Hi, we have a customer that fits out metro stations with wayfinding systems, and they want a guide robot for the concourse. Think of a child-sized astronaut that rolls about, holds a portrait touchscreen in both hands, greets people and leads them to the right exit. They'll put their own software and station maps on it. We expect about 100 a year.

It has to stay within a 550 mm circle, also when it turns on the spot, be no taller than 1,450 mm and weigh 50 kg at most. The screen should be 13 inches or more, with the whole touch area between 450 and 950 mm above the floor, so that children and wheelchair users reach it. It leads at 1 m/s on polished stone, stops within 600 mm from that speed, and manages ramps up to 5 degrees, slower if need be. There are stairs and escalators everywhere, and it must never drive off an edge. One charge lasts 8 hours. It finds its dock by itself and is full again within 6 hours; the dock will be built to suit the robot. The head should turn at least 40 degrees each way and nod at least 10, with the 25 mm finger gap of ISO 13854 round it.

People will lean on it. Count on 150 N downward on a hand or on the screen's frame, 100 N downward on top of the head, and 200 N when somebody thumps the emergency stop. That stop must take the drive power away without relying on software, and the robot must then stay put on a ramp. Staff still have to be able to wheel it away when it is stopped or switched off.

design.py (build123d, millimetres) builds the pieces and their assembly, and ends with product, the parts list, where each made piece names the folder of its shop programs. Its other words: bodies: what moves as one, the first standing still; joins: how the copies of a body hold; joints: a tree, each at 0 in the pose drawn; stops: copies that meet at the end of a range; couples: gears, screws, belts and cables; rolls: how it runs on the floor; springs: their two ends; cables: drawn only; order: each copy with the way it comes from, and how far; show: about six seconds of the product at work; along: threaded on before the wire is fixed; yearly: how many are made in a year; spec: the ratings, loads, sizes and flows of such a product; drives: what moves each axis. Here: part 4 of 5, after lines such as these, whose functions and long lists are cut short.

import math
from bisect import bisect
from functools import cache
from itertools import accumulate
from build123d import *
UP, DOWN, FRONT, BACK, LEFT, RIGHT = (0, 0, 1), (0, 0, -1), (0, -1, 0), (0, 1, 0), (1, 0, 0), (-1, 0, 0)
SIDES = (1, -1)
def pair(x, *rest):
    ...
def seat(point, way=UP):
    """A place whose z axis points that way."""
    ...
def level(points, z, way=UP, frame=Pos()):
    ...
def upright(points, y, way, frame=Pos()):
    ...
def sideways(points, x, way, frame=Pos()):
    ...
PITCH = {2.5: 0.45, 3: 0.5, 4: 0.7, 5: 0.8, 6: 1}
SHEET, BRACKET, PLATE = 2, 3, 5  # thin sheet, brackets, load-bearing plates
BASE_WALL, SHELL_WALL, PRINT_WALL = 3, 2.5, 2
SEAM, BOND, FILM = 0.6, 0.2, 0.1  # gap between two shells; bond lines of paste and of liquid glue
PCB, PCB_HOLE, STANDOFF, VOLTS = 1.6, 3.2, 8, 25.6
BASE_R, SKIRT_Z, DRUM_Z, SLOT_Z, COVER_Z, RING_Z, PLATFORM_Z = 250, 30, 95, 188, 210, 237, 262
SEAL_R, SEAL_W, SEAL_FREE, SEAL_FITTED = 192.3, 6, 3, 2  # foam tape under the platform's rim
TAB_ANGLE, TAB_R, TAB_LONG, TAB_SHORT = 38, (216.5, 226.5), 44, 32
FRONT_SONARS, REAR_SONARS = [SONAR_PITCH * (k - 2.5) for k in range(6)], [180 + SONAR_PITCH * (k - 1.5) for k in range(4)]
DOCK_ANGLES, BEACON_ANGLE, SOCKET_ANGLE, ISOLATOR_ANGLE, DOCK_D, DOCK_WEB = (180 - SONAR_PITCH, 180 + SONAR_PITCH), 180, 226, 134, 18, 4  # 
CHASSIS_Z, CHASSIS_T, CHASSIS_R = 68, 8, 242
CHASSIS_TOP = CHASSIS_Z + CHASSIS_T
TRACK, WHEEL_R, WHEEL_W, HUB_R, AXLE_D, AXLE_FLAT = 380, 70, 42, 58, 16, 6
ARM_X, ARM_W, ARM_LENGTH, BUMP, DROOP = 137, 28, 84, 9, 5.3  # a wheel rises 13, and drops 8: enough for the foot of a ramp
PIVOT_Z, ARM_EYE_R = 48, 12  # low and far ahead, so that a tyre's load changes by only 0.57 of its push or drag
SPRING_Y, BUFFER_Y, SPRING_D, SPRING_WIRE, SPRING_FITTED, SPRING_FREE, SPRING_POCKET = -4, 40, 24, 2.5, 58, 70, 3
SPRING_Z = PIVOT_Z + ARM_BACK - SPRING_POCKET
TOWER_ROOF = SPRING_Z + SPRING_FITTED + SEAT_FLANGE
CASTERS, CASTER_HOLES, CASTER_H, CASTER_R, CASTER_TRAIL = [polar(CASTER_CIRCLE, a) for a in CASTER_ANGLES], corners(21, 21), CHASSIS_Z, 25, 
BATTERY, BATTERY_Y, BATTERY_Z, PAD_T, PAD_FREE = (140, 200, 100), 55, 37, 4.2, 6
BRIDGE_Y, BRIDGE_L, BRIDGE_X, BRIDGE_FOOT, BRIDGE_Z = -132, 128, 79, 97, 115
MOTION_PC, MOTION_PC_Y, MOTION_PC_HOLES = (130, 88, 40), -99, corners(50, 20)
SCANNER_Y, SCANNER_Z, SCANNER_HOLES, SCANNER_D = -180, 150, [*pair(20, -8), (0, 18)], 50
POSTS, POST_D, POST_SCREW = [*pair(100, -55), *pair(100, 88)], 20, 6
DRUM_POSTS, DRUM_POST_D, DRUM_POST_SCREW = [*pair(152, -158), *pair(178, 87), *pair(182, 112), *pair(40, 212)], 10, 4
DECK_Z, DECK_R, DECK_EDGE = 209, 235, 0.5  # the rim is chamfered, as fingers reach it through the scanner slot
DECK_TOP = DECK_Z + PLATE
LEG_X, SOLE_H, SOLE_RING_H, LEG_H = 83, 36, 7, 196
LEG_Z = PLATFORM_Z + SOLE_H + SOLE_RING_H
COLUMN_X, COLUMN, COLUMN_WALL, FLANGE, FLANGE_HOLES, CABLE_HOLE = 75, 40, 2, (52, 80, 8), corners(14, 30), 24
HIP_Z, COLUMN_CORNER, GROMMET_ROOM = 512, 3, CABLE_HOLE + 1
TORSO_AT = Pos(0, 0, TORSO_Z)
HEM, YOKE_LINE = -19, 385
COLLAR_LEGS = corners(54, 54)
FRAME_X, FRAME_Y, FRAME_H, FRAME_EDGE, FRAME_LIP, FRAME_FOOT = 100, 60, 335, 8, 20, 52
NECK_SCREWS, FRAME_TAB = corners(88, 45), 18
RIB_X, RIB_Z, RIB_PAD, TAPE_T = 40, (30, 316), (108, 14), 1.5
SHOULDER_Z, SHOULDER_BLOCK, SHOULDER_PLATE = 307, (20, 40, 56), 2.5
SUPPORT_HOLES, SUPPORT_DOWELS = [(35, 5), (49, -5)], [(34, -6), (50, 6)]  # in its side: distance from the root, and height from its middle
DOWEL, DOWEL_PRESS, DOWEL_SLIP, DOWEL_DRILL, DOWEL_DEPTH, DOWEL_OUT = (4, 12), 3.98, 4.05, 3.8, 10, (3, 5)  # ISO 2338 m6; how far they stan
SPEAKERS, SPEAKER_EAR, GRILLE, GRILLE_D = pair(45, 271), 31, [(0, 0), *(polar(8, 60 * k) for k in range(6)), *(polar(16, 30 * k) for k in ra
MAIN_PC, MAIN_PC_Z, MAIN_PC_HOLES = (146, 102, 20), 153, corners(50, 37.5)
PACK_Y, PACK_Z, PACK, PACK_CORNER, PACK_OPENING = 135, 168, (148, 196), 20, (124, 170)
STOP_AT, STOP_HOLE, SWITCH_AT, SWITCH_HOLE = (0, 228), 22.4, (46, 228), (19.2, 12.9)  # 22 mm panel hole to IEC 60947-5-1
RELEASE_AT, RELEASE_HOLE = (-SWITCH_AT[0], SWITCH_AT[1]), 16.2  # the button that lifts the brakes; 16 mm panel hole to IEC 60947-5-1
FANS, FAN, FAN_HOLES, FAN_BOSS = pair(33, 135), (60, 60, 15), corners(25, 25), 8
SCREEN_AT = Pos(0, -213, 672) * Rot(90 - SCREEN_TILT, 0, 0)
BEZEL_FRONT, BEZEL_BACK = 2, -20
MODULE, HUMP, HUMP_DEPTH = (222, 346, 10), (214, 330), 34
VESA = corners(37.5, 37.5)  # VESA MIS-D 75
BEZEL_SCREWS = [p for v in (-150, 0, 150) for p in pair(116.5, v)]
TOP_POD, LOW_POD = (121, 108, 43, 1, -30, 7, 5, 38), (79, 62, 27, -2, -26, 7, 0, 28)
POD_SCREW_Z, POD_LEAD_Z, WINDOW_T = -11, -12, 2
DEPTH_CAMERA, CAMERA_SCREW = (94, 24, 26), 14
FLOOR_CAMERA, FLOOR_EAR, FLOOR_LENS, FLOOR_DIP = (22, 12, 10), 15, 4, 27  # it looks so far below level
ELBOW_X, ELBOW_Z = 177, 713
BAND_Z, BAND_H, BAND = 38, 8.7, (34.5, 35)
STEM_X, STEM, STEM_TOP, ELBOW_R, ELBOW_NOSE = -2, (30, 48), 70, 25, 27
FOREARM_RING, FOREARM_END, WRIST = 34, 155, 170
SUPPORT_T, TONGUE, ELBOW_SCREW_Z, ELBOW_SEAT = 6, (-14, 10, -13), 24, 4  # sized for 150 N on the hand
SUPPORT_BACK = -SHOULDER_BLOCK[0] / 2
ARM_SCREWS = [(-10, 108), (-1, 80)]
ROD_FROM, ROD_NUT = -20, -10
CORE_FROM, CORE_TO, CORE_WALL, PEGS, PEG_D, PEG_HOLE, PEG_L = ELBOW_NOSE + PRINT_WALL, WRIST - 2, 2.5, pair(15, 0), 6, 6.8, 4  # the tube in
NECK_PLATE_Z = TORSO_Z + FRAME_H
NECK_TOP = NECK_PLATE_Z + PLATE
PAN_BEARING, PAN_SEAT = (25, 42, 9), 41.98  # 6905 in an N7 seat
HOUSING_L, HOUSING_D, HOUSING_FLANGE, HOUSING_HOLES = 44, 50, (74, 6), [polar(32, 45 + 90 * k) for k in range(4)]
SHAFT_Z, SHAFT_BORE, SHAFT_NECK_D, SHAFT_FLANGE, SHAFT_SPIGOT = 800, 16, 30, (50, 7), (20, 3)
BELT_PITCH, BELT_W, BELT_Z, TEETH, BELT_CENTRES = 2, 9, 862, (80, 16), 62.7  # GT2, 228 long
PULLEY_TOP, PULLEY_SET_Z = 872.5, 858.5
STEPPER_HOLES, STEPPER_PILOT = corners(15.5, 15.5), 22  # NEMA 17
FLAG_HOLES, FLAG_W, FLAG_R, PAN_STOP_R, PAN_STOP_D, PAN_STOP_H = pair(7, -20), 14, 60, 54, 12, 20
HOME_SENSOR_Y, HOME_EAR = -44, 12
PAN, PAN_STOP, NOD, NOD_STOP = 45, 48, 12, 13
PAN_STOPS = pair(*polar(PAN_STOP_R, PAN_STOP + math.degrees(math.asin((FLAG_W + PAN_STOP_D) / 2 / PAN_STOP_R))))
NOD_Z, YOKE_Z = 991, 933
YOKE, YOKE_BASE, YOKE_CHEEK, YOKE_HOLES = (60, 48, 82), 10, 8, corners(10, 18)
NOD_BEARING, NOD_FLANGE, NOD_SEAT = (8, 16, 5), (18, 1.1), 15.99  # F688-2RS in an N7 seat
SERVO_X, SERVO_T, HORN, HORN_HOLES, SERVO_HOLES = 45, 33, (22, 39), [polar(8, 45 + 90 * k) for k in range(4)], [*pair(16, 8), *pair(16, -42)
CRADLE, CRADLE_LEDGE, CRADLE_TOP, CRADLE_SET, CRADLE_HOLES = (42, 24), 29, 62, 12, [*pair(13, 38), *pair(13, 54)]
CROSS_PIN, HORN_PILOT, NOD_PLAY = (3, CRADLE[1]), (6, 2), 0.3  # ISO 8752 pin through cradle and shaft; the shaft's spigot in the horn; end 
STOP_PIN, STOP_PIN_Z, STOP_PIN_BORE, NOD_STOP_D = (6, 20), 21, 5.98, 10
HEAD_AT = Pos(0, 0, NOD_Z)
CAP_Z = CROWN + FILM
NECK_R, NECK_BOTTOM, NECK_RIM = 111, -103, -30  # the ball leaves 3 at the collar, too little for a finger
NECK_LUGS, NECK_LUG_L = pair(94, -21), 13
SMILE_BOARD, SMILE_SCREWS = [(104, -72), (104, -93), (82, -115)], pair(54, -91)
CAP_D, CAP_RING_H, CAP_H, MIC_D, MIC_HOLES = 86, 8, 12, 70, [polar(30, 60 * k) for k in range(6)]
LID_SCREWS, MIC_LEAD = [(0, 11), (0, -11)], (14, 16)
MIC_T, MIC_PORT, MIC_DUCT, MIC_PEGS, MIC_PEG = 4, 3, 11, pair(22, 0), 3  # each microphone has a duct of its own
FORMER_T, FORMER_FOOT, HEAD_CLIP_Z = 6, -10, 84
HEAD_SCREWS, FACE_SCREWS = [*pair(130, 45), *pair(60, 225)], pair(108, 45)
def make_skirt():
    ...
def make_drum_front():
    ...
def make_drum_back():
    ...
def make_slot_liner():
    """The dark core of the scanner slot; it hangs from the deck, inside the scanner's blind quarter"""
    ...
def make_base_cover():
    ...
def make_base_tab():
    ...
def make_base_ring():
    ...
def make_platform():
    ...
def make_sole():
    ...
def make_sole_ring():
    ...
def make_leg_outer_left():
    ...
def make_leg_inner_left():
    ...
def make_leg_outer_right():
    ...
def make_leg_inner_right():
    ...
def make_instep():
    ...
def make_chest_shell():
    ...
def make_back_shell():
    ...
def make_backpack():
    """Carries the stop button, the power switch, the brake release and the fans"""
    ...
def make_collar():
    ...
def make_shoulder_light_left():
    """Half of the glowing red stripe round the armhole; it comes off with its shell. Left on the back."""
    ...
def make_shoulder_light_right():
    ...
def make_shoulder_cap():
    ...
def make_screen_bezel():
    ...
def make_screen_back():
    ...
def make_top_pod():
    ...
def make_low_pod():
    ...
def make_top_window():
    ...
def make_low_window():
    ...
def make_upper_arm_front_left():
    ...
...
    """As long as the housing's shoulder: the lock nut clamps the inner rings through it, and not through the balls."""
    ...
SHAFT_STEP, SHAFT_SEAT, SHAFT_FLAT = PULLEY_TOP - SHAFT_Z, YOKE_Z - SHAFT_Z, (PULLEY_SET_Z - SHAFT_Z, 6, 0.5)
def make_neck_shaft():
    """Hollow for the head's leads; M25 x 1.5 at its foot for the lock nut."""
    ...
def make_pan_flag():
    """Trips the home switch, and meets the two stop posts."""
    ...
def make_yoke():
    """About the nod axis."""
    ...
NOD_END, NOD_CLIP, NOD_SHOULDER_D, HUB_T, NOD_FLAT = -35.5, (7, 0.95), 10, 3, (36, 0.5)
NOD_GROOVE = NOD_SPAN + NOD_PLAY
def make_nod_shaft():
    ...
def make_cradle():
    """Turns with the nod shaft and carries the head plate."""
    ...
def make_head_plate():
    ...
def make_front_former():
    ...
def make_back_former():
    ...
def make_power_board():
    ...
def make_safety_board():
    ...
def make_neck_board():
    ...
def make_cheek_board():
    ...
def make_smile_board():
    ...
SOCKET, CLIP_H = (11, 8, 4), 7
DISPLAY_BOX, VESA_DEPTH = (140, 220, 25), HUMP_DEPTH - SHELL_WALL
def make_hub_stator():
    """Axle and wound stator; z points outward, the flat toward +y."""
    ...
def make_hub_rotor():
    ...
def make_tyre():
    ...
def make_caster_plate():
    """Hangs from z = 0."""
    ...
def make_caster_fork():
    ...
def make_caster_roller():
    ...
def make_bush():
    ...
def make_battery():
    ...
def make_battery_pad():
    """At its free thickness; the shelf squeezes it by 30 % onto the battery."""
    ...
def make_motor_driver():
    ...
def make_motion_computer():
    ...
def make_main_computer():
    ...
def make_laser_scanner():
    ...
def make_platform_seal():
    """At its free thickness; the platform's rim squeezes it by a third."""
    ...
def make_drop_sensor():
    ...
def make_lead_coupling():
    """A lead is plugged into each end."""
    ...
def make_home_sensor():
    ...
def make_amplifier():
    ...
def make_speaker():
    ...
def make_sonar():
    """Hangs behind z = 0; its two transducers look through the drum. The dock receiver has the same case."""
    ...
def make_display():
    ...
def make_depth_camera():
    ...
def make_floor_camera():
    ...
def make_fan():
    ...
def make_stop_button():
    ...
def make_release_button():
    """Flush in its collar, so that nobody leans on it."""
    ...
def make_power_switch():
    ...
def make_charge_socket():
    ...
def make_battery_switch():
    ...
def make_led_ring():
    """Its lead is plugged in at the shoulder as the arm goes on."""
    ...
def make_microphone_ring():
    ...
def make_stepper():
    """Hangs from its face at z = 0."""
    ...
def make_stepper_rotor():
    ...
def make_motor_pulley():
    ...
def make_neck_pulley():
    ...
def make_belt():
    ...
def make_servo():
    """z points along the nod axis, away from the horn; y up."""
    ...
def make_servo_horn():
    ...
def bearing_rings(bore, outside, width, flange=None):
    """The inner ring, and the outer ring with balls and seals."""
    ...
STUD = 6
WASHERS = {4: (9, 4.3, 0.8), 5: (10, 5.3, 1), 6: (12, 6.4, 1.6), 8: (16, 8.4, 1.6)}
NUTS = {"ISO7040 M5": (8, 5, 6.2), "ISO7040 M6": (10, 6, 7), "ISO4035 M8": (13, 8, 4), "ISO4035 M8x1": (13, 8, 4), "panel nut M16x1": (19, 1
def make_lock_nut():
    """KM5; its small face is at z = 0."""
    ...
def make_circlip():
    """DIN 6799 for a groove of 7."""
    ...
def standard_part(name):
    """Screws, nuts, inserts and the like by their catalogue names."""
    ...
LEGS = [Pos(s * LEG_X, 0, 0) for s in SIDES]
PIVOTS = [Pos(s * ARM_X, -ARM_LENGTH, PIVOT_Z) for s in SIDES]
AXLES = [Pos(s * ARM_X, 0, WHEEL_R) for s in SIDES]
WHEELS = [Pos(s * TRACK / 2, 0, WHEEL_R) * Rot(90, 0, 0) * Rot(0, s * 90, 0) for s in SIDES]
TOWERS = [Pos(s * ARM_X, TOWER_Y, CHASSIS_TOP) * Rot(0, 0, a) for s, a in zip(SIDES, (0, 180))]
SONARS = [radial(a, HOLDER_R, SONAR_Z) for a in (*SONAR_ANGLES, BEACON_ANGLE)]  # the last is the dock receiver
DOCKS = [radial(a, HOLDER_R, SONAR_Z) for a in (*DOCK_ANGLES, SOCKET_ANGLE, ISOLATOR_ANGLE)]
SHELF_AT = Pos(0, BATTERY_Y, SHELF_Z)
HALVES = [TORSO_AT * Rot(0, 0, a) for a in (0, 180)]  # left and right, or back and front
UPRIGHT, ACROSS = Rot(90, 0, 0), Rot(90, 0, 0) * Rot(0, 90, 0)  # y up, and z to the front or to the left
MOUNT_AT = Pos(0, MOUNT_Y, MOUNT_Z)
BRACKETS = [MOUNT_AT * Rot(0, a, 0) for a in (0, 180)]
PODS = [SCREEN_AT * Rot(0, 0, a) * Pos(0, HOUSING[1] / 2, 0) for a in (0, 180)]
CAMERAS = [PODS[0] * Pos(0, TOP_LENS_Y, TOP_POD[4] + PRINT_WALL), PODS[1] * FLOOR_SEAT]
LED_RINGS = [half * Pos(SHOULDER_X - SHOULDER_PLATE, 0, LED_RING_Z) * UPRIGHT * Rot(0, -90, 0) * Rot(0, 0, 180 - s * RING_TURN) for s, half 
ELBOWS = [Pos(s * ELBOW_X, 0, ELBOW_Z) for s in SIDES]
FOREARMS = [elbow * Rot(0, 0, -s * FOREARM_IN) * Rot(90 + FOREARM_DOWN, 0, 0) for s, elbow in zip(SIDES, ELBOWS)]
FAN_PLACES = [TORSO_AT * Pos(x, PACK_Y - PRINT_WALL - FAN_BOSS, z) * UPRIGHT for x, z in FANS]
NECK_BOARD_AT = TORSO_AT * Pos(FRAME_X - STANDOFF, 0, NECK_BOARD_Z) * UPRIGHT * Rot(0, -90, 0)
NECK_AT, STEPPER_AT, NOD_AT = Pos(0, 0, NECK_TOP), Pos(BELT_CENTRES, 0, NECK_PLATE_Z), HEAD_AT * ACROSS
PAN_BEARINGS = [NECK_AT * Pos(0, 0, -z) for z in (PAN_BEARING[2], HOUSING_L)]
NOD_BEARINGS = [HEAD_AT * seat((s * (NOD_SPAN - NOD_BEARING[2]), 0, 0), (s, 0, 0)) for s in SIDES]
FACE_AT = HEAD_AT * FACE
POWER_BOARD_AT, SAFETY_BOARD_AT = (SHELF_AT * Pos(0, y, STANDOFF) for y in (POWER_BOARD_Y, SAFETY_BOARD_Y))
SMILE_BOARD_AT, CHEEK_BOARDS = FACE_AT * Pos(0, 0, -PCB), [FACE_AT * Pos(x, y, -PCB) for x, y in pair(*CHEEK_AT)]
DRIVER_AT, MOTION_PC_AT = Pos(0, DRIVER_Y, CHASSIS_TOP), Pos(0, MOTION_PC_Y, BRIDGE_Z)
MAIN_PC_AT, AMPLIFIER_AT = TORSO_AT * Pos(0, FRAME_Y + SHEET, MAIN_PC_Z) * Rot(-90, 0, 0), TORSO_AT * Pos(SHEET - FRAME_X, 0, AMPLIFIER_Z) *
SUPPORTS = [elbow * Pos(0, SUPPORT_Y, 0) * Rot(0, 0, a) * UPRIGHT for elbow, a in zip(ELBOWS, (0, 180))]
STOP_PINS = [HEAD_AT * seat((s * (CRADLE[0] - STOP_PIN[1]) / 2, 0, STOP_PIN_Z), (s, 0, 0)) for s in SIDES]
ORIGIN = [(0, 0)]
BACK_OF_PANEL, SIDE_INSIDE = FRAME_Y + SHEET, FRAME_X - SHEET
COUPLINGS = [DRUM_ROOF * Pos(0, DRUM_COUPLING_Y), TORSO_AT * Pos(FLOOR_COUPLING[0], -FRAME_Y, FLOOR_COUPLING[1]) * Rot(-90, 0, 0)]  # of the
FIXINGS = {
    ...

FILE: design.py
    "Main computer screw": ("ISO7380 M4x8", upright(MAIN_PC_SCREWS, FRAME_Y, FRONT, TORSO_AT)),
    "Fan screw": ("TAPPING 2.9x22", [p for fan in FAN_PLACES for p in level(FAN_HOLES, FAN[2], UP, fan)]),
    "Stop button nut": ("panel nut M22x1", upright([STOP_AT], PACK_Y - PRINT_WALL, FRONT, TORSO_AT)),
    "Release button nut": ("panel nut M16x1", upright([RELEASE_AT], PACK_Y - PRINT_WALL, FRONT, TORSO_AT)),
    "Display screw": ("ISO4762 M4x12", level(VESA, -HUMP_DEPTH - BRACKET, DOWN, SCREEN_AT)),
    "Bezel screw": ("TAPPING 2.9x9.5", level(BEZEL_SCREWS, BEZEL_BACK, DOWN, SCREEN_AT)),
    "Pod screw": ("TAPPING 2.9x9.5", [p for place, pod in zip(PODS, (TOP_POD, LOW_POD)) for p in upright(pair(pod[-1], POD_SCREW_Z), -PRINT_WALL, FRONT, place)]),
    "Camera screw": ("ISO7380 M3x6", level(pair(CAMERA_SCREW, 0), -PRINT_WALL, DOWN, CAMERAS[0])),
    "Floor camera screw": ("TAPPING 2.9x9.5", level(pair(FLOOR_EAR, 0), 3, UP, CAMERAS[1])),
    "Shoulder dowel": ("ISO2338 {}x{}".format(*DOWEL), [p for half in HALVES for p in sideways(SHOULDER_PINS, FRAME_X + DOWEL[1] - DOWEL_OUT[0], RIGHT, half)]),
    "Support dowel": ("ISO2338 {}x{}".format(*DOWEL), upright(both_sides(shifted(SUPPORT_DOWELS, FRAME_X, SHOULDER_Z)), SUPPORT_BACK + DOWEL[1] - DOWEL_OUT[1], FRONT, TORSO_AT)),
    "Shoulder screw": ("ISO4762 M5x65", [p for half in HALVES for p in sideways(SHOULDER_SCREWS, FRAME_X + SHOULDER_BLOCK[2], LEFT, half)]),
    "Support screw": ("ISO4762 M5x16", upright(both_sides(shifted(SUPPORT_HOLES, FRAME_X, SHOULDER_Z)), SUPPORT_BACK - SUPPORT_T, FRONT, TORSO_AT)),
    "Elbow screw": ("ISO7380 M4x10", upright(pair(ELBOW_X + STEM_X, ELBOW_Z + ELBOW_SCREW_Z), SUPPORT_BACK + ELBOW_SEAT, BACK)),
    "Upper arm screw": ("TAPPING 3.5x16", upright(both_sides(shifted(ARM_SCREWS, ELBOW_X, ELBOW_Z)), SUPPORT_BACK + 3, BACK)),
    "Wrist insert": ("INSERT M6x12", [p for arm in FOREARMS for p in level(ORIGIN, CORE_TO, DOWN, arm)]),
    "Forearm rod": ("ROD M6x200", [p for arm in FOREARMS for p in level(ORIGIN, ROD_FROM, DOWN, arm)]),
    "Forearm washer": ("ISO7089 M6", [p for arm in FOREARMS for p in level(ORIGIN, ROD_NUT, DOWN, arm)]),
    "Forearm nut": ("ISO7040 M6", [p for arm in FOREARMS for p in level(ORIGIN, ROD_NUT - WASHERS[6][2], DOWN, arm)]),
    "Neck plate screw": ("ISO7380 M4x12", level(NECK_SCREWS, NECK_TOP)),
    "Housing screw": ("ISO4762 M4x10", level(HOUSING_HOLES, NECK_PLATE_Z - HOUSING_FLANGE[1], DOWN)),
    "Stepper screw, thread lock": ("ISO7380 M3x8", level(STEPPER_SCREWS, NECK_TOP)),
    "Motor pulley set screw, thread lock": ("ISO4026 M3x4", sideways([(0, PULLEY_SET_Z)], BELT_CENTRES + 2 + 4, LEFT)),
    "Neck pulley set screw, thread lock": ("ISO4026 M4x6", [p for a in (0, 90) for p in sideways([(0, PULLEY_SET_Z)], PAN_BEARING[0] / 2 - SHAFT_FLAT[2] + 6, LEFT, Rot(0, 0, a))]),
    "Flag screw, thread lock": ("ISO7380 M3x8", level(FLAG_HOLES, PULLEY_TOP + BRACKET)),
    "Pan stop": (f"spacer tube 8x5.3x{PAN_STOP_H}", level(PAN_STOPS, NECK_TOP)),
    "Pan buffer": (f"rubber sleeve {PAN_STOP_D}x7.5x{PAN_STOP_H}", level(PAN_STOPS, NECK_TOP)),
    "Pan stop screw": ("ISO7380 M5x25", level(PAN_STOPS, NECK_TOP + PAN_STOP_H)),
    "Home sensor screw": ("ISO7380 M3x8", level(HOME_SCREWS, NECK_TOP + 3)),
    "Collar screw": ("TAPPING 3.5x16", level(COLLAR_LEGS, NECK_PLATE_Z, DOWN)),
    "Yoke screw, thread lock": ("ISO4762 M4x16", level(YOKE_HOLES, YOKE_Z + YOKE_BASE)),
    "Stop pin": ("ISO2338 6x20", STOP_PINS),
    "Nod buffer": (f"rubber sleeve {NOD_STOP_D}x5.5x{YOKE_CHEEK}", [pin * Pos(0, 0, STOP_PIN[1] / 2 + 1) for pin in STOP_PINS]),
    "Horn screw, thread lock": ("ISO4762 M2.5x8", level(HORN_HOLES, HORN[1] - HUB_T, DOWN, NOD_AT)),
    "Servo spacer": ("spacer tube 6x3.2x15", level(SERVO_HOLES, YOKE[0] / 2, UP, NOD_AT)),
    "Servo screw": ("ISO4762 M3x55", level(SERVO_HOLES, SERVO_X + SERVO_T, UP, NOD_AT)),
    "Cradle set screw, thread lock": ("ISO4026 M4x8", upright(pair(CRADLE_SET, 0), NOD_BEARING[0] / 2 - NOD_FLAT[1] + 8, BACK, HEAD_AT)),
    "Cross pin": ("spring pin ISO 8752 {}x{}".format(*CROSS_PIN), upright(ORIGIN, CRADLE[1] / 2, BACK, HEAD_AT)),
    "Head plate screw, thread lock": ("ISO7380 M4x12", upright(CRADLE_HOLES, -BRACKET / 2, FRONT, HEAD_AT)),
    "Neck ball screw": ("TAPPING 3.5x16", upright(NECK_LUGS, -BRACKET / 2, FRONT, HEAD_AT)),
    "Former insert": ("INSERT M4x6", upright([*HEAD_SCREWS, *FACE_SCREWS], -BRACKET / 2, BACK, HEAD_AT)),
    "Face screw": ("ISO7380 M4x8", upright(FACE_SCREWS, BRACKET / 2, BACK, HEAD_AT)),
    "Head screw": ("ISO4762 M4x16", upright(HEAD_SCREWS, BRACKET / 2 + FORMER_T, BACK, HEAD_AT)),
    "Head lead clip": (f"cable clip 4x{CLIP_H}", [HEAD_AT * Rot(0, 0, a) * Pos(0, -BRACKET / 2, HEAD_CLIP_Z) * UPRIGHT for a in (0, 180)]),
    "Lid screw": ("TAPPING 2.9x9.5", level(LID_SCREWS, CAP_Z, DOWN, HEAD_AT)),
    "Light screw": ("TAPPING 2.9x13", level([*both_sides(CHEEK_HOLES), *SMILE_SCREWS], -PCB, DOWN, FACE_AT)),
}


def fixings(name):
    catalogue, places = FIXINGS[name]
    return [place * standard_part(catalogue) for place in places]


def copies(piece, places):
    return [place * piece for place in places]


if __name__ == "__main__":
    pan_inner, pan_outer = bearing_rings(*PAN_BEARING)
    nod_inner, nod_outer = bearing_rings(*NOD_BEARING, NOD_FLANGE)
    assembly = Compound(children=[
        Pos(0, 0, CHASSIS_Z) * make_chassis_plate(),  # Chassis plate-1
        *copies(make_caster_plate(), [Pos(x, y, CASTER_H) for x, y in CASTERS]),  # Caster plate
        *copies(make_caster_fork(), [Pos(x, y, CASTER_H) for x, y in CASTERS]),  # Caster fork
        *copies(make_caster_roller(), [Pos(x, y + CASTER_TRAIL, CASTER_R) * ACROSS for x, y in CASTERS]),  # Caster roller
        *copies(make_pivot_block(), [pivot * Rot(0, 180, 0) * Pos(0, 0, -BLOCK_PIN_Z) for pivot in PIVOTS]),  # Pivot block
        *fixings("Pivot pin"),  # Pivot pin
        *copies(make_swing_arm(), PIVOTS),  # Swing arm
        *copies(make_bush(), [pivot * seat((s * ARM_W / 2, 0, 0), (s, 0, 0)) for pivot in PIVOTS for s in SIDES]),  # Bush
        *copies(make_axle_cap(), AXLES),  # Axle cap
        *copies(make_hub_stator(), WHEELS),  # Hub motor stator
        *copies(make_hub_rotor(), WHEELS),  # Hub motor rotor
        *copies(make_tyre(), WHEELS),  # Tyre
        *copies(make_wheel_spring(), level(pair(ARM_X, SPRING_Y), SPRING_Z)),  # Wheel spring
        *copies(make_spring_seat(), level(pair(ARM_X, SPRING_Y), TOWER_ROOF, DOWN)),  # Spring seat
        *copies(make_spring_tower(), TOWERS),  # Spring tower
        Pos(0, BATTERY_Y, CHASSIS_Z) * make_battery_tray(),  # Battery tray-1
        Pos(0, BATTERY_Y, BATTERY_Z) * make_battery(),  # Battery-1
        SHELF_AT * Rot(180, 0, 0) * make_battery_pad(),  # Battery pad-1
        Pos(0, BATTERY_Y, CHASSIS_TOP) * make_board_shelf(),  # Board shelf-1
        POWER_BOARD_AT * make_power_board(),  # Power board-1
        SAFETY_BOARD_AT * make_safety_board(),  # Safety board-1
        DRIVER_AT * make_motor_driver(),  # Motor driver-1
        Pos(0, BRIDGE_Y, CHASSIS_TOP) * make_scanner_bridge(),  # Scanner bridge-1
        MOTION_PC_AT * make_motion_computer(),  # Motion computer-1
        Pos(0, SCANNER_Y, SCANNER_Z) * make_laser_scanner(),  # Laser scanner-1
        *copies(make_drop_sensor(), DROPS),  # Drop sensor
        *copies(make_deck_post(), level(POSTS, CHASSIS_TOP)),  # Deck post
        *copies(make_drum_post(), level(DRUM_POSTS, CHASSIS_TOP)),  # Drum post
        Pos(0, 0, SKIRT_Z) * make_skirt(),  # Skirt-1
        Pos(0, 0, DRUM_Z + SEAM) * make_drum_front(),  # Drum front-1
        Pos(0, 0, DRUM_Z + SEAM) * make_drum_back(),  # Drum back-1
        *copies(make_sonar_holder(), SONARS),  # Sonar holder
        *copies(make_sonar(), SONARS[:-1]),  # Sonar
        SONARS[-1] * make_sonar(),  # Dock receiver-1
        *copies(make_contact_holder(), DOCKS),  # Contact holder
        *copies(make_dock_contact(), [dock * Pos(0, 0, DOCK_WEB) for dock in DOCKS[:2]]),  # Dock contact
        DOCKS[2] * Pos(0, 0, DOCK_WEB) * make_charge_socket(),  # Charge socket-1
        DOCKS[3] * Pos(0, 0, DOCK_WEB) * make_battery_switch(),  # Battery switch-1
        *copies(make_lead_coupling(), COUPLINGS),  # Lead coupling
        Pos(0, 0, SLOT_Z + SEAM) * make_slot_liner(),  # Slot liner-1
        Pos(0, 0, DECK_Z) * make_upper_deck(),  # Upper deck-1
        Pos(0, 0, COVER_Z) * make_base_cover(),  # Base cover-1
        *copies(make_base_tab(), [Pos(0, 0, COVER_Z) * Rot(0, 0, s * TAB_ANGLE) for s in SIDES]),  # Base tab
        Pos(0, 0, RING_Z) * make_base_ring(),  # Base ring-1
        Pos(0, 0, RING_Z) * make_platform_seal(),  # Platform seal-1
        Pos(0, 0, RING_Z + SEAL_FITTED) * make_platform(),  # Platform-1
        *copies(make_column_flange(), [Pos(s * COLUMN_X, 0, z) for s in SIDES for z in (DECK_TOP, HIP_Z - FLANGE[2])]),  # Column flange
        *copies(make_column(), [Pos(s * COLUMN_X, 0, DECK_TOP + FLANGE[2]) for s in SIDES]),  # Column
        *copies(make_sole(), [Pos(0, 0, PLATFORM_Z) * leg for leg in LEGS]),  # Sole
        *copies(make_sole_ring(), [Pos(0, 0, PLATFORM_Z + SOLE_H) * leg for leg in LEGS]),  # Sole ring
        Pos(0, 0, LEG_Z) * LEGS[0] * make_leg_outer_left(),  # Leg outer left-1
        Pos(0, 0, LEG_Z) * LEGS[0] * make_leg_inner_left(),  # Leg inner left-1
        Pos(0, 0, LEG_Z) * LEGS[1] * make_leg_outer_right(),  # Leg outer right-1
        Pos(0, 0, LEG_Z) * LEGS[1] * make_leg_inner_right(),  # Leg inner right-1
        *copies(make_instep(), [Pos(0, 0, LEG_Z) * leg for leg in LEGS]),  # Instep
        Pos(0, 0, HIP_Z) * make_hip_plate(),  # Hip plate-1
        *copies(make_side_plate(), HALVES),  # Side plate
        NECK_BOARD_AT * make_neck_board(),  # Neck board-1
        AMPLIFIER_AT * make_amplifier(),  # Amplifier-1
        TORSO_AT * Pos(0, -FRAME_Y, 0) * UPRIGHT * make_front_panel(),  # Front panel-1
        *copies(make_speaker(), [TORSO_AT * Pos(x, -BACK_OF_PANEL, z) * UPRIGHT for x, z in SPEAKERS]),  # Loudspeaker
        TORSO_AT * Pos(0, BACK_OF_PANEL, 0) * UPRIGHT * make_back_panel(),  # Back panel-1
        MAIN_PC_AT * make_main_computer(),  # Main computer-1
        TORSO_AT * make_chest_shell(),  # Chest shell-1
        TORSO_AT * make_back_shell(),  # Back shell-1
        *copies(make_lower_rib(), HALVES),  # Lower rib
        *copies(make_upper_rib(), HALVES),  # Upper rib
        *copies(rib_tape(RIB_Z[0]), HALVES),  # Lower rib tape
        *copies(rib_tape(RIB_Z[1]), HALVES),  # Upper rib tape
        TORSO_AT * make_backpack(),  # Backpack-1
        *copies(make_fan(), FAN_PLACES),  # Fan
        upright([STOP_AT], PACK_Y, BACK, TORSO_AT)[0] * make_stop_button(),  # Stop button-1
        TORSO_AT * Pos(SWITCH_AT[0], PACK_Y, SWITCH_AT[1]) * Rot(-90, 0, 0) * make_power_switch(),  # Power switch-1
        upright([RELEASE_AT], PACK_Y, BACK, TORSO_AT)[0] * make_release_button(),  # Release button-1
        *copies(make_screen_bracket(), BRACKETS),  # Screen bracket
        MOUNT_AT * make_screen_carrier(),  # Screen carrier-1
        MOUNT_AT * make_bracket_shroud(),  # Bracket shroud-1
        SCREEN_AT * make_screen_bezel(),  # Screen bezel-1
        SCREEN_AT * make_display(),  # Display-1
        SCREEN_AT * make_screen_back(),  # Screen back-1
        PODS[0] * make_top_pod(),  # Top pod-1
        PODS[1] * make_low_pod(),  # Low pod-1
        CAMERAS[0] * make_depth_camera(),  # Depth camera-1
        CAMERAS[1] * make_floor_camera(),  # Floor camera-1
        PODS[0] * Pos(0, 0, TOP_POD[3] - WINDOW_T) * make_top_window(),  # Top window-1
        PODS[1] * Pos(0, 0, LOW_POD[3] - WINDOW_T) * make_low_window(),  # Low window-1
        *copies(make_shoulder_block(), [half * Pos(FRAME_X, 0, SHOULDER_Z) * ACROSS for half in HALVES]),  # Shoulder block
        *copies(make_shoulder_light_left(), HALVES),  # Shoulder light left
        *copies(make_shoulder_light_right(), HALVES),  # Shoulder light right
        *copies(make_shoulder_cap(), HALVES),  # Shoulder cap
        *copies(make_led_ring(), LED_RINGS),  # LED ring
        *copies(make_arm_support(), SUPPORTS),  # Arm support
        ELBOWS[0] * make_upper_arm_front_left(),  # Upper arm front left-1
        ELBOWS[0] * make_upper_arm_back_left(),  # Upper arm back left-1
        ELBOWS[1] * make_upper_arm_front_right(),  # Upper arm front right-1
        ELBOWS[1] * make_upper_arm_back_right(),  # Upper arm back right-1
        *copies(make_arm_band(), [elbow * Pos(s * STEM_X, 0, BAND_Z) for s, elbow in zip(SIDES, ELBOWS)]),  # Arm band
        ELBOWS[0] * make_elbow_left(),  # Elbow left-1
        ELBOWS[1] * make_elbow_right(),  # Elbow right-1
        *copies(make_elbow_ring(), [arm * Pos(0, 0, ELBOW_NOSE) for arm in FOREARMS]),  # Elbow ring
        FOREARMS[0] * make_forearm_left(),  # Forearm left-1
        FOREARMS[1] * make_forearm_right(),  # Forearm right-1
        *copies(make_forearm_pad(), [arm * Rot(0, 0, a) for arm, a in zip(FOREARMS, (0, 180))]),  # Forearm pad
        *copies(make_cuff(), [arm * Pos(0, 0, FOREARM_END) for arm in FOREARMS]),  # Cuff
        FOREARMS[0] * Pos(0, 0, WRIST) * make_hand_left(),  # Hand left-1
        FOREARMS[1] * Pos(0, 0, WRIST) * make_hand_right(),  # Hand right-1
        Pos(0, 0, NECK_PLATE_Z) * make_neck_plate(),  # Neck plate-1
        TORSO_AT * Pos(0, 0, YOKE_LINE + SEAM / 2) * make_collar(),  # Collar-1
        NECK_AT * make_neck_housing(),  # Neck housing-1
        *copies(pan_outer, PAN_BEARINGS),  # Pan bearing outer
        *copies(pan_inner, PAN_BEARINGS),  # Pan bearing inner
        PAN_BEARINGS[1] * Pos(0, 0, PAN_BEARING[2]) * make_bearing_spacer(),  # Bearing spacer-1
        Pos(0, 0, SHAFT_Z) * make_neck_shaft(),  # Neck shaft-1
        seat((0, 0, NECK_TOP - HOUSING_L), DOWN) * make_lock_nut(),  # Lock nut-1
        NECK_AT * make_neck_pulley(),  # Neck pulley-1
        Pos(0, 0, PULLEY_TOP) * make_pan_flag(),  # Pan flag-1
        NECK_AT * Pos(0, HOME_SENSOR_Y, 0) * make_home_sensor(),  # Home sensor-1
        STEPPER_AT * make_stepper(),  # Pan motor-1
        STEPPER_AT * make_stepper_rotor(),  # Pan motor rotor-1
        NECK_AT * Pos(BELT_CENTRES, 0, 0) * make_motor_pulley(),  # Motor pulley-1
        Pos(0, 0, BELT_Z) * Rot(0, 0, -90) * make_belt(),  # Pan belt-1
        HEAD_AT * make_yoke(),  # Yoke-1
        *copies(nod_outer, NOD_BEARINGS),  # Nod bearing outer
        *copies(nod_inner, NOD_BEARINGS),  # Nod bearing inner
        NOD_AT * Pos(0, 0, SERVO_X) * make_servo(),  # Nod servo-1
        NOD_AT * Pos(0, 0, HORN[1]) * make_servo_horn(),  # Nod servo horn-1
        HEAD_AT * Rot(0, 90, 0) * make_nod_shaft(),  # Nod shaft-1
        NOD_AT * Pos(0, 0, -NOD_GROOVE - 0.9) * make_circlip(),  # Circlip-1
        HEAD_AT * make_cradle(),  # Cradle-1
        HEAD_AT * Pos(0, BRACKET / 2, 0) * UPRIGHT * make_head_plate(),  # Head plate-1
        HEAD_AT * make_neck_ball(),  # Neck ball-1
        HEAD_AT * Pos(0, 0, NECK_RIM) * make_chin_plate(),  # Chin plate-1
        HEAD_AT * Pos(0, -BRACKET / 2, 0) * UPRIGHT * make_front_former(),  # Front former-1
        HEAD_AT * Pos(0, BRACKET / 2 + FORMER_T, 0) * UPRIGHT * make_back_former(),  # Back former-1
        HEAD_AT * make_head_front(),  # Head front-1
        HEAD_AT * make_head_back(),  # Head back-1
        HEAD_AT * make_side_panel_left(),  # Side panel left-1
        HEAD_AT * make_side_panel_right(),  # Side panel right-1
        HEAD_AT * make_ear_left(),  # Ear left-1
        HEAD_AT * make_ear_right(),  # Ear right-1
        FACE_AT * make_face_mask(),  # Face mask-1
        FACE_AT * make_visor(),  # Visor-1
        FACE_AT * make_visor_liner(),  # Visor liner-1
        FACE_AT * make_cheek_light_left(),  # Cheek light left-1

        FACE_AT * make_cheek_light_right(),  # Cheek light right-1
        FACE_AT * make_smile_light(),  # Smile light-1
        *copies(make_cheek_board(), CHEEK_BOARDS),  # Cheek board
        SMILE_BOARD_AT * make_smile_board(),  # Smile board-1
        HEAD_AT * Pos(0, 0, CAP_Z) * make_cap_ring(),  # Cap ring-1
        HEAD_AT * Pos(0, 0, CAP_Z + PRINT_WALL) * make_microphone_ring(),  # Microphone ring-1
        *copies(make_microphone_gasket(), level(MIC_HOLES, CAP_Z + PRINT_WALL + MIC_T, UP, HEAD_AT)),  # Microphone gasket
        HEAD_AT * Pos(0, 0, CAP_Z + CAP_RING_H) * make_cap_lid(),  # Cap lid-1
        *fixings("Caster screw, thread lock"),  # Caster screw, thread lock
        *fixings("Axle screw, thread lock"),  # Axle screw, thread lock
        *fixings("Pivot block screw, thread lock"),  # Pivot block screw, thread lock
        *fixings("Pivot set screw, thread lock"),  # Pivot set screw, thread lock
        *fixings("Tower screw, thread lock"),  # Tower screw, thread lock
        *fixings("Spring seat screw"),  # Spring seat screw
        *fixings("Droop buffer"),  # Droop buffer
        *fixings("Bump buffer"),  # Bump buffer
        *fixings("Tray screw"),  # Tray screw
        *fixings("Shelf screw"),  # Shelf screw
        *fixings("Board standoff"),  # Board standoff
        *fixings("Board screw"),  # Board screw
        *fixings("Driver screw, thread lock"),  # Driver screw, thread lock
        *fixings("Bridge screw"),  # Bridge screw
        *fixings("Motion computer screw"),  # Motion computer screw
        *fixings("Scanner spacer"),  # Scanner spacer
        *fixings("Scanner screw"),  # Scanner screw
        *fixings("Drop sensor screw"),  # Drop sensor screw
        *fixings("Post foot screw"),  # Post foot screw
        *fixings("Deck screw"),  # Deck screw
        *fixings("Drum post screw"),  # Drum post screw
        *fixings("Drum washer"),  # Drum washer
        *fixings("Drum screw"),  # Drum screw
        *fixings("Skirt spacer"),  # Skirt spacer
        *fixings("Skirt screw"),  # Skirt screw
        *fixings("Sonar screw"),  # Sonar screw
        *fixings("Contact washer"),  # Contact washer
        *fixings("Contact nut"),  # Contact nut
        *fixings("Socket nut"),  # Socket nut
        *fixings("Column foot screw"),  # Column foot screw
        *fixings("Cover spacer"),  # Cover spacer
        *fixings("Cover screw"),  # Cover screw
        *fixings("Sole spacer"),  # Sole spacer
        *fixings("Sole screw"),  # Sole screw
        *fixings("Leg screw"),  # Leg screw
        *fixings("Hip screw"),  # Hip screw
        *fixings("Wheel lead clip"),  # Wheel lead clip
        *fixings("Drum lead clip"),  # Drum lead clip
        *fixings("Chassis grommet"),  # Chassis grommet
        *fixings("Deck grommet"),  # Deck grommet
        *fixings("Hip grommet"),  # Hip grommet
        *fixings("Shoulder grommet"),  # Shoulder grommet
        *fixings("Speaker grommet"),  # Speaker grommet
        *fixings("Neck grommet"),  # Neck grommet
        *fixings("Shaft grommet"),  # Shaft grommet
        *fixings("Neck lead clip"),  # Neck lead clip
        *fixings("Frame nut"),  # Frame nut
        *fixings("Shoulder nut"),  # Shoulder nut
        *fixings("Neck board standoff"),  # Neck board standoff
        *fixings("Neck board screw"),  # Neck board screw
        *fixings("Amplifier nut"),  # Amplifier nut
        *fixings("Amplifier screw"),  # Amplifier screw
        *fixings("Front panel screw"),  # Front panel screw
        *fixings("Back panel screw"),  # Back panel screw
        *fixings("Chest nut"),  # Chest nut
        *fixings("Back nut"),  # Back nut
        *fixings("Chest screw"),  # Chest screw
        *fixings("Back screw"),  # Back screw
        *fixings("Speaker nut"),  # Speaker nut
        *fixings("Speaker screw"),  # Speaker screw
        *fixings("Bracket stud"),  # Bracket stud
        *fixings("Bracket washer"),  # Bracket washer
        *fixings("Bracket nut"),  # Bracket nut
        *fixings("Shroud screw"),  # Shroud screw
        *fixings("Carrier nut"),  # Carrier nut
        *fixings("Carrier screw"),  # Carrier screw
        *fixings("Main computer screw"),  # Main computer screw
        *fixings("Fan screw"),  # Fan screw
        *fixings("Stop button nut"),  # Stop button nut
        *fixings("Release button nut"),  # Release button nut
        *fixings("Display screw"),  # Display screw
        *fixings("Bezel screw"),  # Bezel screw
        *fixings("Pod screw"),  # Pod screw
        *fixings("Camera screw"),  # Camera screw
        *fixings("Floor camera screw"),  # Floor camera screw
        *fixings("Shoulder dowel"),  # Shoulder dowel
        *fixings("Support dowel"),  # Support dowel
        *fixings("Shoulder screw"),  # Shoulder screw
        *fixings("Support screw"),  # Support screw
        *fixings("Elbow screw"),  # Elbow screw
        *fixings("Upper arm screw"),  # Upper arm screw
        *fixings("Wrist insert"),  # Wrist insert
        *fixings("Forearm rod"),  # Forearm rod
        *fixings("Forearm washer"),  # Forearm washer
        *fixings("Forearm nut"),  # Forearm nut
        *fixings("Neck plate screw"),  # Neck plate screw
        *fixings("Housing screw"),  # Housing screw
        *fixings("Stepper screw, thread lock"),  # Stepper screw, thread lock
        *fixings("Motor pulley set screw, thread lock"),  # Motor pulley set screw, thread lock
        *fixings("Neck pulley set screw, thread lock"),  # Neck pulley set screw, thread lock
        *fixings("Flag screw, thread lock"),  # Flag screw, thread lock
        *fixings("Pan stop"),  # Pan stop
        *fixings("Pan stop screw"),  # Pan stop screw
        *fixings("Pan buffer"),  # Pan buffer
        *fixings("Home sensor screw"),  # Home sensor screw
        *fixings("Collar screw"),  # Collar screw
        *fixings("Yoke screw, thread lock"),  # Yoke screw, thread lock
        *fixings("Nod buffer"),  # Nod buffer
        *fixings("Stop pin"),  # Stop pin
        *fixings("Horn screw, thread lock"),  # Horn screw, thread lock
        *fixings("Servo spacer"),  # Servo spacer
        *fixings("Servo screw"),  # Servo screw
        *fixings("Cradle set screw, thread lock"),  # Cradle set screw, thread lock
        *fixings("Cross pin"),  # Cross pin
        *fixings("Head plate screw, thread lock"),  # Head plate screw, thread lock
        *fixings("Neck ball screw"),  # Neck ball screw
        *fixings("Former insert"),  # Former insert
        *fixings("Face screw"),  # Face screw
        *fixings("Head screw"),  # Head screw
        *fixings("Head lead clip"),  # Head lead clip
        *fixings("Lid screw"),  # Lid screw
        *fixings("Light screw"),  # Light screw
    ])


# ---------------------------------------------------------------- Pieces

WHITE, RED, SILVER, GREY, BLACK = "#f2f2f0 paint", "#8e0f1a paint", "#b4b6b8 paint", "#8a8c8c paint", "#0c0c0e paint"
GLOW, NATURAL, DARK = "#d5e4ff plastic", "#e8e6e0 plastic", "#1c1c1e plastic"
STEEL, SHEET_ALLOY, BAR_ALLOY = "mild steel S235", "aluminium 5052-H32", "aluminium 6061-T6"

# Material, finish, and the pieces that are made of it.
MADE = [
    ("ABS", WHITE, ["Drum front", "Drum back", "Base cover", "Chest shell", "Back shell", "Screen back", "Head front", "Head back", "Chin plate"]),
    ("ABS", GREY, ["Skirt"]),
    ("ABS", SILVER, ["Platform"]),
    ("ABS", RED, ["Base ring"]),
    ("ABS", "black plastic", ["Face mask", "Visor liner"]),
    ("ABS", NATURAL, ["Front former", "Back former"]),
    ("PC", "#40424a clear", ["Visor"]),
    ("acrylic", "#08080c plastic", ["Top window", "Low window"]),
    ("PA12", WHITE, ["Screen bezel", "Backpack", "Neck ball", "Ear left", "Ear right", "Collar"]),
    ("PA12", RED, ["Side panel left", "Side panel right"]),
    ("PA12", BLACK, ["Slot liner"]),
    ("PA12", GLOW, ["Smile light"]),
    ("PA12", NATURAL, ["Sonar holder", "Contact holder", "Lower rib", "Upper rib"]),
    ("PA12", WHITE, ["Upper arm front left", "Upper arm back left", "Upper arm front right", "Upper arm back right", "Forearm left", "Forearm right", "Hand left", "Hand right"]),
    ("PA12", WHITE, ["Leg outer left", "Leg inner left", "Leg outer right", "Leg inner right"]),
    ("PA12", BLACK, ["Elbow left", "Elbow right"]),
    ("resin", WHITE, ["Top pod", "Low pod", "Bracket shroud"]),
    ("resin", SILVER, ["Sole", "Instep", "Shoulder cap", "Forearm pad", "Cuff", "Cap lid"]),
    ("resin", RED, ["Base tab", "Sole ring", "Arm band", "Elbow ring"]),
    ("resin", "#ff1e3c plastic", ["Shoulder light left", "Shoulder light right"]),
    ("resin", "#2590a0 plastic", ["Cap ring"]),
    ("resin", GLOW, ["Cheek light left", "Cheek light right"]),
    (STEEL, "zinc steel", ["Chassis plate", "Battery tray", "Spring tower", "Screen bracket", "Screen carrier", "Pan flag"]),
    ("structural steel S355", "zinc steel", ["Arm support"]),
    (SHEET_ALLOY, "aluminium", ["Upper deck", "Board shelf", "Scanner bridge", "Hip plate", "Side plate", "Front panel", "Back panel", "Neck plate"]),
    (BAR_ALLOY, "aluminium", ["Deck post", "Drum post", "Swing arm", "Axle cap", "Pivot block", "Column", "Column flange", "Shoulder block", "Neck housing", "Bearing spacer", "Neck shaft", "Yoke", "Cradle", "Head plate"]),
    ("stainless steel 303", "stainless steel", ["Nod shaft"]),
    ("spring steel", "blackened steel", ["Wheel spring"]),
    ("acetal (POM)", NATURAL, ["Spring seat"]),
    ("foam", "black rubber", ["Microphone gasket"]),
    ("brass C360", "nickel", ["Dock contact"]),
    ("FR4", "green", ["Power board", "Safety board", "Neck board", "Cheek board", "Smile board"]),
]


def thread(d, start, end, male=False, pitch=None):
    return {"male": male, "d": d, "pitch": pitch or PITCH[d], "from": list(start), "to": list(end)}


def tapped(d, points, top, bottom):
    return [thread(d, (x, y, top), (x, y, bottom)) for x, y in points]


def bought(name, material, finish, grams, threads=()):
    return {"bought": name, "material": material, "finish": finish, "grams": grams, **({"threads": list(threads)} if threads else {})}


HUB_MOTOR = "hub motor 5.5 inch 24 V 100 W, 3 N m rated, 7 N m peak, with Hall sensors, 1024-line encoder and built-in spring-applied brake 4 N m"
CASTER = "swivel caster 50 mm, 40 kg, polyurethane"
STEPPER = "stepper motor NEMA 17 x 48, 1.7 A, 0.5 N m"
SERVO = "bus servo 24 V 200:1, 3 N m rated, 6 N m peak, RS-485, with absolute encoder"
TAPE = "double-sided acrylic foam tape 14 x 1.5"
PAN_BALLS, NOD_BALLS = "ball bearing 6905-2RS 25 x 42 x 9", "flanged ball bearing F688-2RS 8 x 16 x 5"
SET_Z = PULLEY_SET_Z - NECK_TOP

BOUGHT = {
    "Hub motor stator": bought(HUB_MOTOR, "steel", "steel", 1400),
    "Hub motor rotor": bought(HUB_MOTOR, "aluminium", "black paint", 900),
    "Tyre": bought(HUB_MOTOR, "rubber", "black rubber", 230),
    "Caster plate": bought(CASTER, "steel", "zinc steel", 85),
    "Caster fork": bought(CASTER, "steel", "zinc steel", 70),
    "Caster roller": bought(CASTER, "polyurethane", "dark grey plastic", 45),
    "Bush": bought("sintered bronze flanged bush 10 x 14 x 10", "sintered bronze", "bronze", 6),
    "Battery": bought("LiFePO4 battery pack 25.6 V 20 Ah with protection board, thermistor, switch input and charge counter on CAN", "PVC", "#20407a plastic", 4800),
    "Battery pad": bought("self-adhesive soft foam pad 110 x 150 x 6", "foam", "black rubber", 12),
    "Platform seal": bought("self-adhesive closed-cell EPDM foam tape 6 x 3", "foam", "black rubber", 3),
    "Lower rib tape": bought(TAPE, "foam", "dark grey plastic", 1),
    "Upper rib tape": bought(TAPE, "foam", "dark grey plastic", 1),
    "Motor driver": bought("dual hub motor driver 24 V, 2 x 15 A, CAN, two-channel safe torque off, two brake outputs with a separate 24 V release input", "aluminium", "black paint", 430),
    "Motion computer": bought("fanless navigation computer 12 V 10 W with inertial sensor", "aluminium", "dark grey paint", 520, tapped(4, MOTION_PC_HOLES, 0, 8)),
    "Main computer": bought("fanless Android computer 12 V 10 W with Wi-Fi", "aluminium", "dark grey paint", 380, tapped(4, MAIN_PC_HOLES, 0, 8)),
    "Laser scanner": bought("laser scanner 905 nm, 270 degrees, 20 m, 12 V 3 W", "PC", DARK, 170, tapped(3, SCANNER_HOLES, 0, 8)),
    "Drop sensor": bought("infrared drop sensor 5 V 0.1 W, output closed while it sees floor, with a through socket", "ABS", DARK, 8),
    "Lead coupling": bought("in-line connector, 4 poles, latching, on a self-adhesive base", "PA6", NATURAL, 4),
    "Sonar": bought("ultrasonic range sensor 40 kHz, RS-485, 5 V 0.1 W", "ABS", DARK, 10),
    "Dock receiver": bought("infrared receiver for the dock's beacon, RS-485, 5 V 0.1 W", "ABS", DARK, 10),
    "Charge socket": {"bought": "JACK 5.5x2.1"},
    "Battery switch": bought("latching push switch 8 mm, 36 V 1 A", "brass", "nickel", 4, [thread(8, (0, 0, 0), (0, 0, -9), True, 1)]),
    "Amplifier": bought("audio amplifier module 2 x 10 W, 12 V", "aluminium", "black paint", 70),
    "Loudspeaker": bought("boxed loudspeaker 50 mm, 4 ohm 5 W", "ABS", DARK, 65),
    "Fan": bought("fan 60 x 15, 12 V 1 W", "PBT", DARK, 35),
    "Stop button": bought("emergency stop button 22 mm, latching, 3 NC, 24 V 3 A", "PA6", "#c81414 plastic", 45, [thread(22, (0, 0, 0), (0, 0, -14), True, 1)]),
    "Release button": bought("push button 16 mm, momentary, flush, 1 NO, 24 V 3 A", "PA6", "#2858b0 plastic", 10, [thread(16, (0, 0, 0), (0, 0, -12), True, 1)]),
    "Power switch": {"bought": "SWITCH rocker"},
    "Display": bought("15.4 inch LCD touch monitor, open frame, with USB hub, 12 V 9 W", "glass", "#2c2f9c plastic", 1350, tapped(4, VESA, -VESA_DEPTH, 9 - VESA_DEPTH)),
    "Depth camera": bought("colour and depth camera, USB 5 V 2 W", "aluminium", DARK, 75, tapped(3, pair(CAMERA_SCREW, 0), 0, 6)),
    "Floor camera": bought("time-of-flight camera 70 x 45 degrees, 2.5 m, with edge and obstacle zones, RS-485, 5 V 1 W", "aluminium", DARK, 8),
    "LED ring": bought("self-adhesive LED ring 84 mm with socket, red, 12 V 0.5 W", "FR4", "#ff1e3c plastic", 5),
    "Microphone ring": bought("six-microphone array 70 mm with status light, USB 5 V 1 W", "FR4", DARK, 20),
    "Home sensor": bought("inductive home switch 12 V, range 4 mm", "PBT", DARK, 8),
    "Pan motor": bought(STEPPER, "steel", "black paint", 290, tapped(3, STEPPER_HOLES, 0, -4.5)),
    "Pan motor rotor": bought(STEPPER, "steel", "steel", 90),
    "Motor pulley": bought("GT2 pulley 16 teeth, 9 mm, bore 5", "aluminium", "aluminium", 4, [thread(3, (2.5, 0, SET_Z), (6.5, 0, SET_Z))]),
    "Neck pulley": bought("GT2 pulley 80 teeth, 9 mm, bore 25, ordered with two M3 holes in its face", "aluminium", "aluminium", 55,
                          [thread(4, (12.5, 0, SET_Z), (19, 0, SET_Z)), thread(4, (0, 12.5, SET_Z), (0, 19, SET_Z)), *tapped(3, FLAG_HOLES, PULLEY_TOP - NECK_TOP, PULLEY_TOP - NECK_TOP - 7)]),
    "Pan belt": bought("toothed belt GT2, 2 mm pitch, 228 x 9", "rubber", "black rubber", 3),
    "Pan bearing outer": bought(PAN_BALLS, "bearing steel", "steel", 30),
    "Pan bearing inner": bought(PAN_BALLS, "bearing steel", "steel", 12),
    "Nod bearing outer": bought(NOD_BALLS, "bearing steel", "steel", 3),
    "Nod bearing inner": bought(NOD_BALLS, "bearing steel", "steel", 1),
    "Lock nut": bought("self-locking bearing nut KM5, M25 x 1.5", "steel", "steel", 28, [thread(25, (0, 0, 0), (0, 0, 7), pitch=1.5)]),
    "Nod servo": bought(SERVO, "aluminium", "black paint", 155),
    "Nod servo horn": bought(SERVO, "aluminium", "aluminium", 10, tapped(2.5, HORN_HOLES, 0, SERVO_X - HORN[1] - 0.3)),
    "Circlip": {"bought": "DIN6799 7"},
}


def catalogue_entry(name):
    """A small standard part; those that no table lists have their threads named."""
    kind, size = name.rsplit(" ", 1)
    d, *rest = (float(v.lstrip("M")) for v in size.split("x"))
    grams = round(standard_part(name).volume / 1000 * {"rubber buffer": 1.6, "rubber sleeve": 1.2, "cable bush": 1.2, "cable clip": 1.1}.get(kind, 8), 1)
    if kind == "hexagon spacer":
        return bought(name, "steel", "zinc steel", grams, [thread(d, (0, 0, 0), (0, 0, -STUD), True), thread(d, (0, 0, rest[0]), (0, 0, rest[0] - 10))])
    if kind == "rubber buffer":
        return bought(name, "rubber", "black rubber", grams, [thread(rest[1], (0, 0, 0), (0, 0, 1 - STUD), True)])
    if kind == "spacer tube":
        return bought(name, "steel", "zinc steel", grams)
    if kind == "ground shaft f7":
        return bought(name, "steel C45", "steel", grams)
    if kind == "spring pin ISO 8752":
        return bought(name, "spring steel", "blackened steel", grams)
    if kind == "cable bush":
        return bought(f"ribbed grommet, {name}", "rubber", "black rubber", grams)
    if kind == "rubber sleeve":
        return bought(name, "rubber", "black rubber", grams)
    if kind == "cable clip":
        return bought(f"self-adhesive {name}", "PA6", DARK, grams)
    if kind == "panel nut":
        return bought(name, "PA6", DARK, 1, [thread(d, (0, 0, 0), (0, 0, NUTS[name][2]), pitch=rest[0])])
    return {"bought": name}


PIECES = {name: {"folder": name.lower().replace(" ", "_"), "material": material, "finish": finish} for material, finish, names in MADE for name in names}
PIECES |= BOUGHT | {name: catalogue_entry(catalogue) for name, (catalogue, _) in FIXINGS.items()}


def each(name, numbers=None):
    """The names of copies: those numbered, the first so many, or all of a fixing."""
    numbers = len(FIXINGS[name][1]) if numbers is None else numbers
    return [f"{name}-{k}" for k in (range(1, numbers + 1) if isinstance(numbers, int) else numbers)]


def ones(*names, k=1):
    return [f"{name}-{k}" for name in names]


def share(k, count):
    """The numbers of the k-th set of so many."""
    return range((k - 1) * count + 1, k * count + 1)


def joined(how, host, guests):
    return [[guest, host, how] for guest in guests]


HANDS = ((1, "left", 1), (2, "right", -1))  # number of the copy, side, sign of x
FRONT_HOLDERS, REAR_HOLDERS = range(1, len(FRONT_SONARS) + 1), range(len(FRONT_SONARS) + 1, len(SONARS) + 1)

# ---------------------------------------------------------------- What moves, and what holds

BODIES = {"base": ["Chassis plate-1"]}
for k, side, _ in HANDS:
    BODIES[f"{side} swing arm"] = [*ones("Swing arm", "Axle cap", "Hub motor stator", k=k), *each("Bush", share(k, 2)), *each("Axle screw, thread lock", share(k, 4))]
    BODIES[f"{side} wheel"] = ones("Hub motor rotor", "Tyre", k=k)
for k in range(1, len(CASTERS) + 1):
    BODIES[f"caster {k}"], BODIES[f"roller {k}"] = [f"Caster fork-{k}"], [f"Caster roller-{k}"]
BODIES["pan rotor"] = ones("Pan motor rotor", "Motor pulley", "Motor pulley set screw, thread lock")
BODIES["neck"] = [*ones("Neck shaft", "Bearing spacer", "Lock nut", "Neck pulley", "Pan flag", "Yoke", "Nod servo"), *each("Pan bearing inner", 2), *each("Nod bearing outer", 2),
                  *(copy for name in ("Shaft grommet", "Neck pulley set screw, thread lock", "Flag screw, thread lock", "Yoke screw, thread lock", "Servo spacer", "Servo screw") for copy in each(name))]
BODIES["head"] = [*ones("Cradle", "Nod shaft", "Nod servo horn", "Circlip", "Head plate", "Neck ball", "Chin plate", "Front former", "Back former", "Head front", "Head back", "Side panel left",
                        "Side panel right", "Ear left", "Ear right", "Face mask", "Visor", "Visor liner", "Cheek light left", "Cheek light right", "Smile light", "Smile board", "Cap ring", "Microphone ring", "Cap lid"),
                  *each("Nod bearing inner", 2), *each("Cheek board", 2), *each("Microphone gasket", len(MIC_HOLES)),
                  *(copy for name in ("Stop pin", "Cross pin", "Nod buffer", "Head lead clip", "Lid screw", "Horn screw, thread lock", "Cradle set screw, thread lock",
                                      "Head plate screw, thread lock", "Neck ball screw", "Former insert", "Face screw", "Head screw", "Light screw") for copy in each(name))]

JOINS = [
    *joined("press", "Chassis plate-1", each("Chassis grommet")),
    *joined("glue", "Chassis plate-1", each("Wheel lead clip")),
    *joined("press", "Upper deck-1", each("Deck grommet")),
    *joined("press", "Hip plate-1", each("Hip grommet")),
    *joined("press", "Neck plate-1", each("Neck grommet")),
    *joined("glue", "Board shelf-1", ["Battery pad-1"]),
    *joined("press", "Board shelf-1", each("Board standoff")),
    *joined("glue", "Drum front-1", [*each("Sonar holder", FRONT_HOLDERS), *each("Drum lead clip"), "Lead coupling-1"]),
    *joined("glue", "Drum back-1", [*each("Contact holder", len(DOCKS)), *each("Sonar holder", REAR_HOLDERS)]),
    *joined("glue", "Upper deck-1", ["Slot liner-1"]),
    *joined("glue", "Base cover-1", [*each("Base tab", 2), "Base ring-1", "Platform seal-1"]),
    *joined("press", "Side plate-1", each("Neck board standoff")),
    *joined("press", "Side plate-2", each("Amplifier nut")),
    *joined("press", "Front panel-1", [*each("Chest nut"), *each("Speaker nut"), *each("Speaker grommet")]),
    *joined("press", "Back panel-1", each("Back nut")),
    *joined("glue", "Front panel-1", [*each("Neck lead clip"), "Lead coupling-2"]),
    *joined("press", "Screen carrier-1", each("Carrier nut")),
    *joined("press", "Neck shaft-1", each("Shaft grommet")),
    *joined("glue", "Back shell-1", ones("Lower rib tape", "Upper rib tape", "Shoulder light left", "Shoulder light right", "Backpack")),
    *joined("glue", "Chest shell-1", ones("Lower rib tape", "Upper rib tape", "Shoulder light left", "Shoulder light right", k=2)),
    *([f"{rib}-{k}", f"{rib} tape-{k}", "glue"] for rib in ("Lower rib", "Upper rib") for k in (1, 2)),
    *joined("snap", "Backpack-1", ["Power switch-1"]),
    *joined("glue", "Top pod-1", ["Top window-1"]),
    *joined("glue", "Low pod-1", ["Low window-1"]),
    *joined("press", "Neck housing-1", each("Pan bearing outer", 2)),
    *joined("snap", "Nod shaft-1", ["Circlip-1"]),
    *joined("press", "Yoke-1", each("Nod bearing outer", 2)),
    *joined("press", "Cradle-1", [*each("Stop pin"), "Cross pin-1"]),
    *joined("press", "Nod shaft-1", ["Cross pin-1"]),
    *joined("glue", "Neck ball-1", ["Chin plate-1"]),
    *joined("glue", "Head plate-1", each("Head lead clip")),
    *joined("press", "Front former-1", each("Former insert")),
    *joined("glue", "Head front-1", ones("Front former", "Face mask", "Side panel left", "Side panel right", "Cap ring")),
    *joined("glue", "Head back-1", ["Back former-1"]),
    *joined("glue", "Face mask-1", ones("Visor", "Visor liner")),
    *joined("glue", "Cap ring-1", ["Microphone ring-1"]),
    *joined("glue", "Microphone ring-1", each("Microphone gasket", len(MIC_HOLES))),
]
for k, side, _ in HANDS:
    JOINS += [
        *joined("press", f"Swing arm-{k}", each("Bush", share(k, 2))),
        *joined("press", f"Pan stop-{k}", [f"Pan buffer-{k}"]),
        *joined("press", f"Stop pin-{k}", [f"Nod buffer-{k}"]),
        *joined("weld", f"Column-{k}", each("Column flange", share(k, 2))),
        *joined("glue", f"Sole ring-{k}", [f"Sole-{k}"]),
        *joined("clamp", f"Column-{k}", ones(f"Leg outer {side}", f"Leg inner {side}")),
        *joined("glue", f"Side panel {side}-1", [f"Ear {side}-1"]),
        *joined("glue", f"Leg outer {side}-1", [f"Instep-{k}"]),
        *joined("press", f"Side plate-{k}", [*each("Frame nut", share(k, 8)), *each("Shoulder nut", share(k, 2)), f"Shoulder grommet-{k}"]),
        *joined("press", f"Screen bracket-{k}", each("Bracket stud", share(k, 2))),
        *joined("press", f"Shoulder block-{k}", [*each("Shoulder dowel", share(k, 2)), *each("Support dowel", share(k, 2))]),
        *joined("glue", f"Shoulder cap-{k}", ones("Shoulder block", "LED ring", k=k)),
        *joined("glue", f"Elbow {side}-1", [f"Arm band-{k}"]),
        *joined("glue", f"Forearm {side}-1", ones("Forearm pad", "Cuff", k=k)),
        *joined("press", f"Hand {side}-1", [f"Wrist insert-{k}"]),
    ]


def hinge(name, on, moves, at, axis, *limits):
    return {"name": name, "type": "hinge", "on": on, "moves": moves, "at": list(at), "axis": list(axis), **({"range": list(limits)} if limits else {})}


# The ranges of pan and nod are the controller's; their buffers meet at PAN_STOP and NOD_STOP.
JOINTS = [
    hinge("pan", "base", "neck", (0, 0, NECK_TOP), UP, -PAN, PAN),
    hinge("pan rotor", "base", "pan rotor", (BELT_CENTRES, 0, NECK_TOP), UP),
    hinge("nod", "neck", "head", (0, 0, NOD_Z), LEFT, -NOD, NOD),
]
STOPS, SPRINGS = [], []
for k, side, s in HANDS:
    JOINTS += [hinge(f"{side} suspension", "base", f"{side} swing arm", (s * ARM_X, -ARM_LENGTH, PIVOT_Z), LEFT, -DROOP, BUMP),
               hinge(f"{side} wheel", f"{side} swing arm", f"{side} wheel", (s * TRACK / 2, 0, WHEEL_R), LEFT)]
    STOPS += [{"joint": f"{side} suspension", "at": at, "between": ones("Swing arm", buffer, k=k)} for at, buffer in ((BUMP, "Bump buffer"), (-DROOP, "Droop buffer"))]
    SPRINGS += [{"copy": f"Wheel spring-{k}", "from": [f"{side} swing arm", [s * ARM_X, SPRING_Y, SPRING_Z]], "to": ["base", [s * ARM_X, SPRING_Y, SPRING_Z + SPRING_FITTED]]}]
for k, (x, y) in enumerate(CASTERS, 1):
    JOINTS += [hinge(f"caster {k}", "base", f"caster {k}", (x, y, CASTER_H), UP), hinge(f"roller {k}", f"caster {k}", f"roller {k}", (x, y + CASTER_TRAIL, CASTER_R), LEFT)]

# ---------------------------------------------------------------- Order of assembly


def way_of(place, way=UP):
    return [round(v, 5) for v in (place * Pos(way)).position - place.position]


def put(names, way=None, travel=60):
    return [{"put": [names] if isinstance(names, str) else list(names), **({"from": list(way), "travel": travel} if way else {})}]


def steer(name, *moves):
    """A step with several straight moves, given from the piece's place outward."""
    return [{"put": [name], "path": [list(move) for move in moves]}]


def fix(name, numbers=None, travel=None):
    """Steps that put in fixings; those that come the same way go together."""
    catalogue, places = FIXINGS[name]
    travel, ways = travel or round(standard_part(catalogue).bounding_box().size.Z) + 3, {}
    for k in numbers or range(1, len(places) + 1):
        ways.setdefault(tuple(way_of(places[k - 1])), []).append(f"{name}-{k}")
    return [step for way, names in ways.items() for step in put(names, way, travel)]


def group(name, way, travel, *steps):
    """Built aside, then put in as one, if a straight way is given."""
    return [{"group": name, "steps": [step for some in steps for step in some]}, *(put(f"@{name}", way, travel) if way else [])]


def chain(steps):
    return [step for some in steps for step in some]


def running_gear(k, side, s):
    return chain([
        group(f"{side} swing arm", None, 0, put(f"Swing arm-{k}"), put(f"Bush-{2 * k - 1}", LEFT, 15), put(f"Bush-{2 * k}", RIGHT, 15)), steer(f"@{side} swing arm", (0, 32, 2), (0, 0, 60)),
        steer(f"Droop buffer-{k}", (0, 0, 8), (0, 30, 0)), put(f"Pivot block-{k}", DOWN), fix("Pivot block screw, thread lock", share(k, 4)),
        put(f"Pivot pin-{k}", RIGHT, 55), fix("Pivot set screw, thread lock", [k], 20),
        put(ones("Hub motor stator", "Hub motor rotor", "Tyre", k=k), DOWN, 130), put(f"Axle cap-{k}", DOWN, 30), fix("Axle screw, thread lock", share(k, 4)), put(f"Wheel spring-{k}", UP),
        group(f"{side} tower", UP, 100, put(f"Spring tower-{k}"), put(f"Spring seat-{k}", DOWN, 80), fix("Spring seat screw", [k]), fix("Bump buffer", [k])),
        fix("Tower screw, thread lock", share(k, 2)), fix("Wheel lead clip", [k]),
    ])
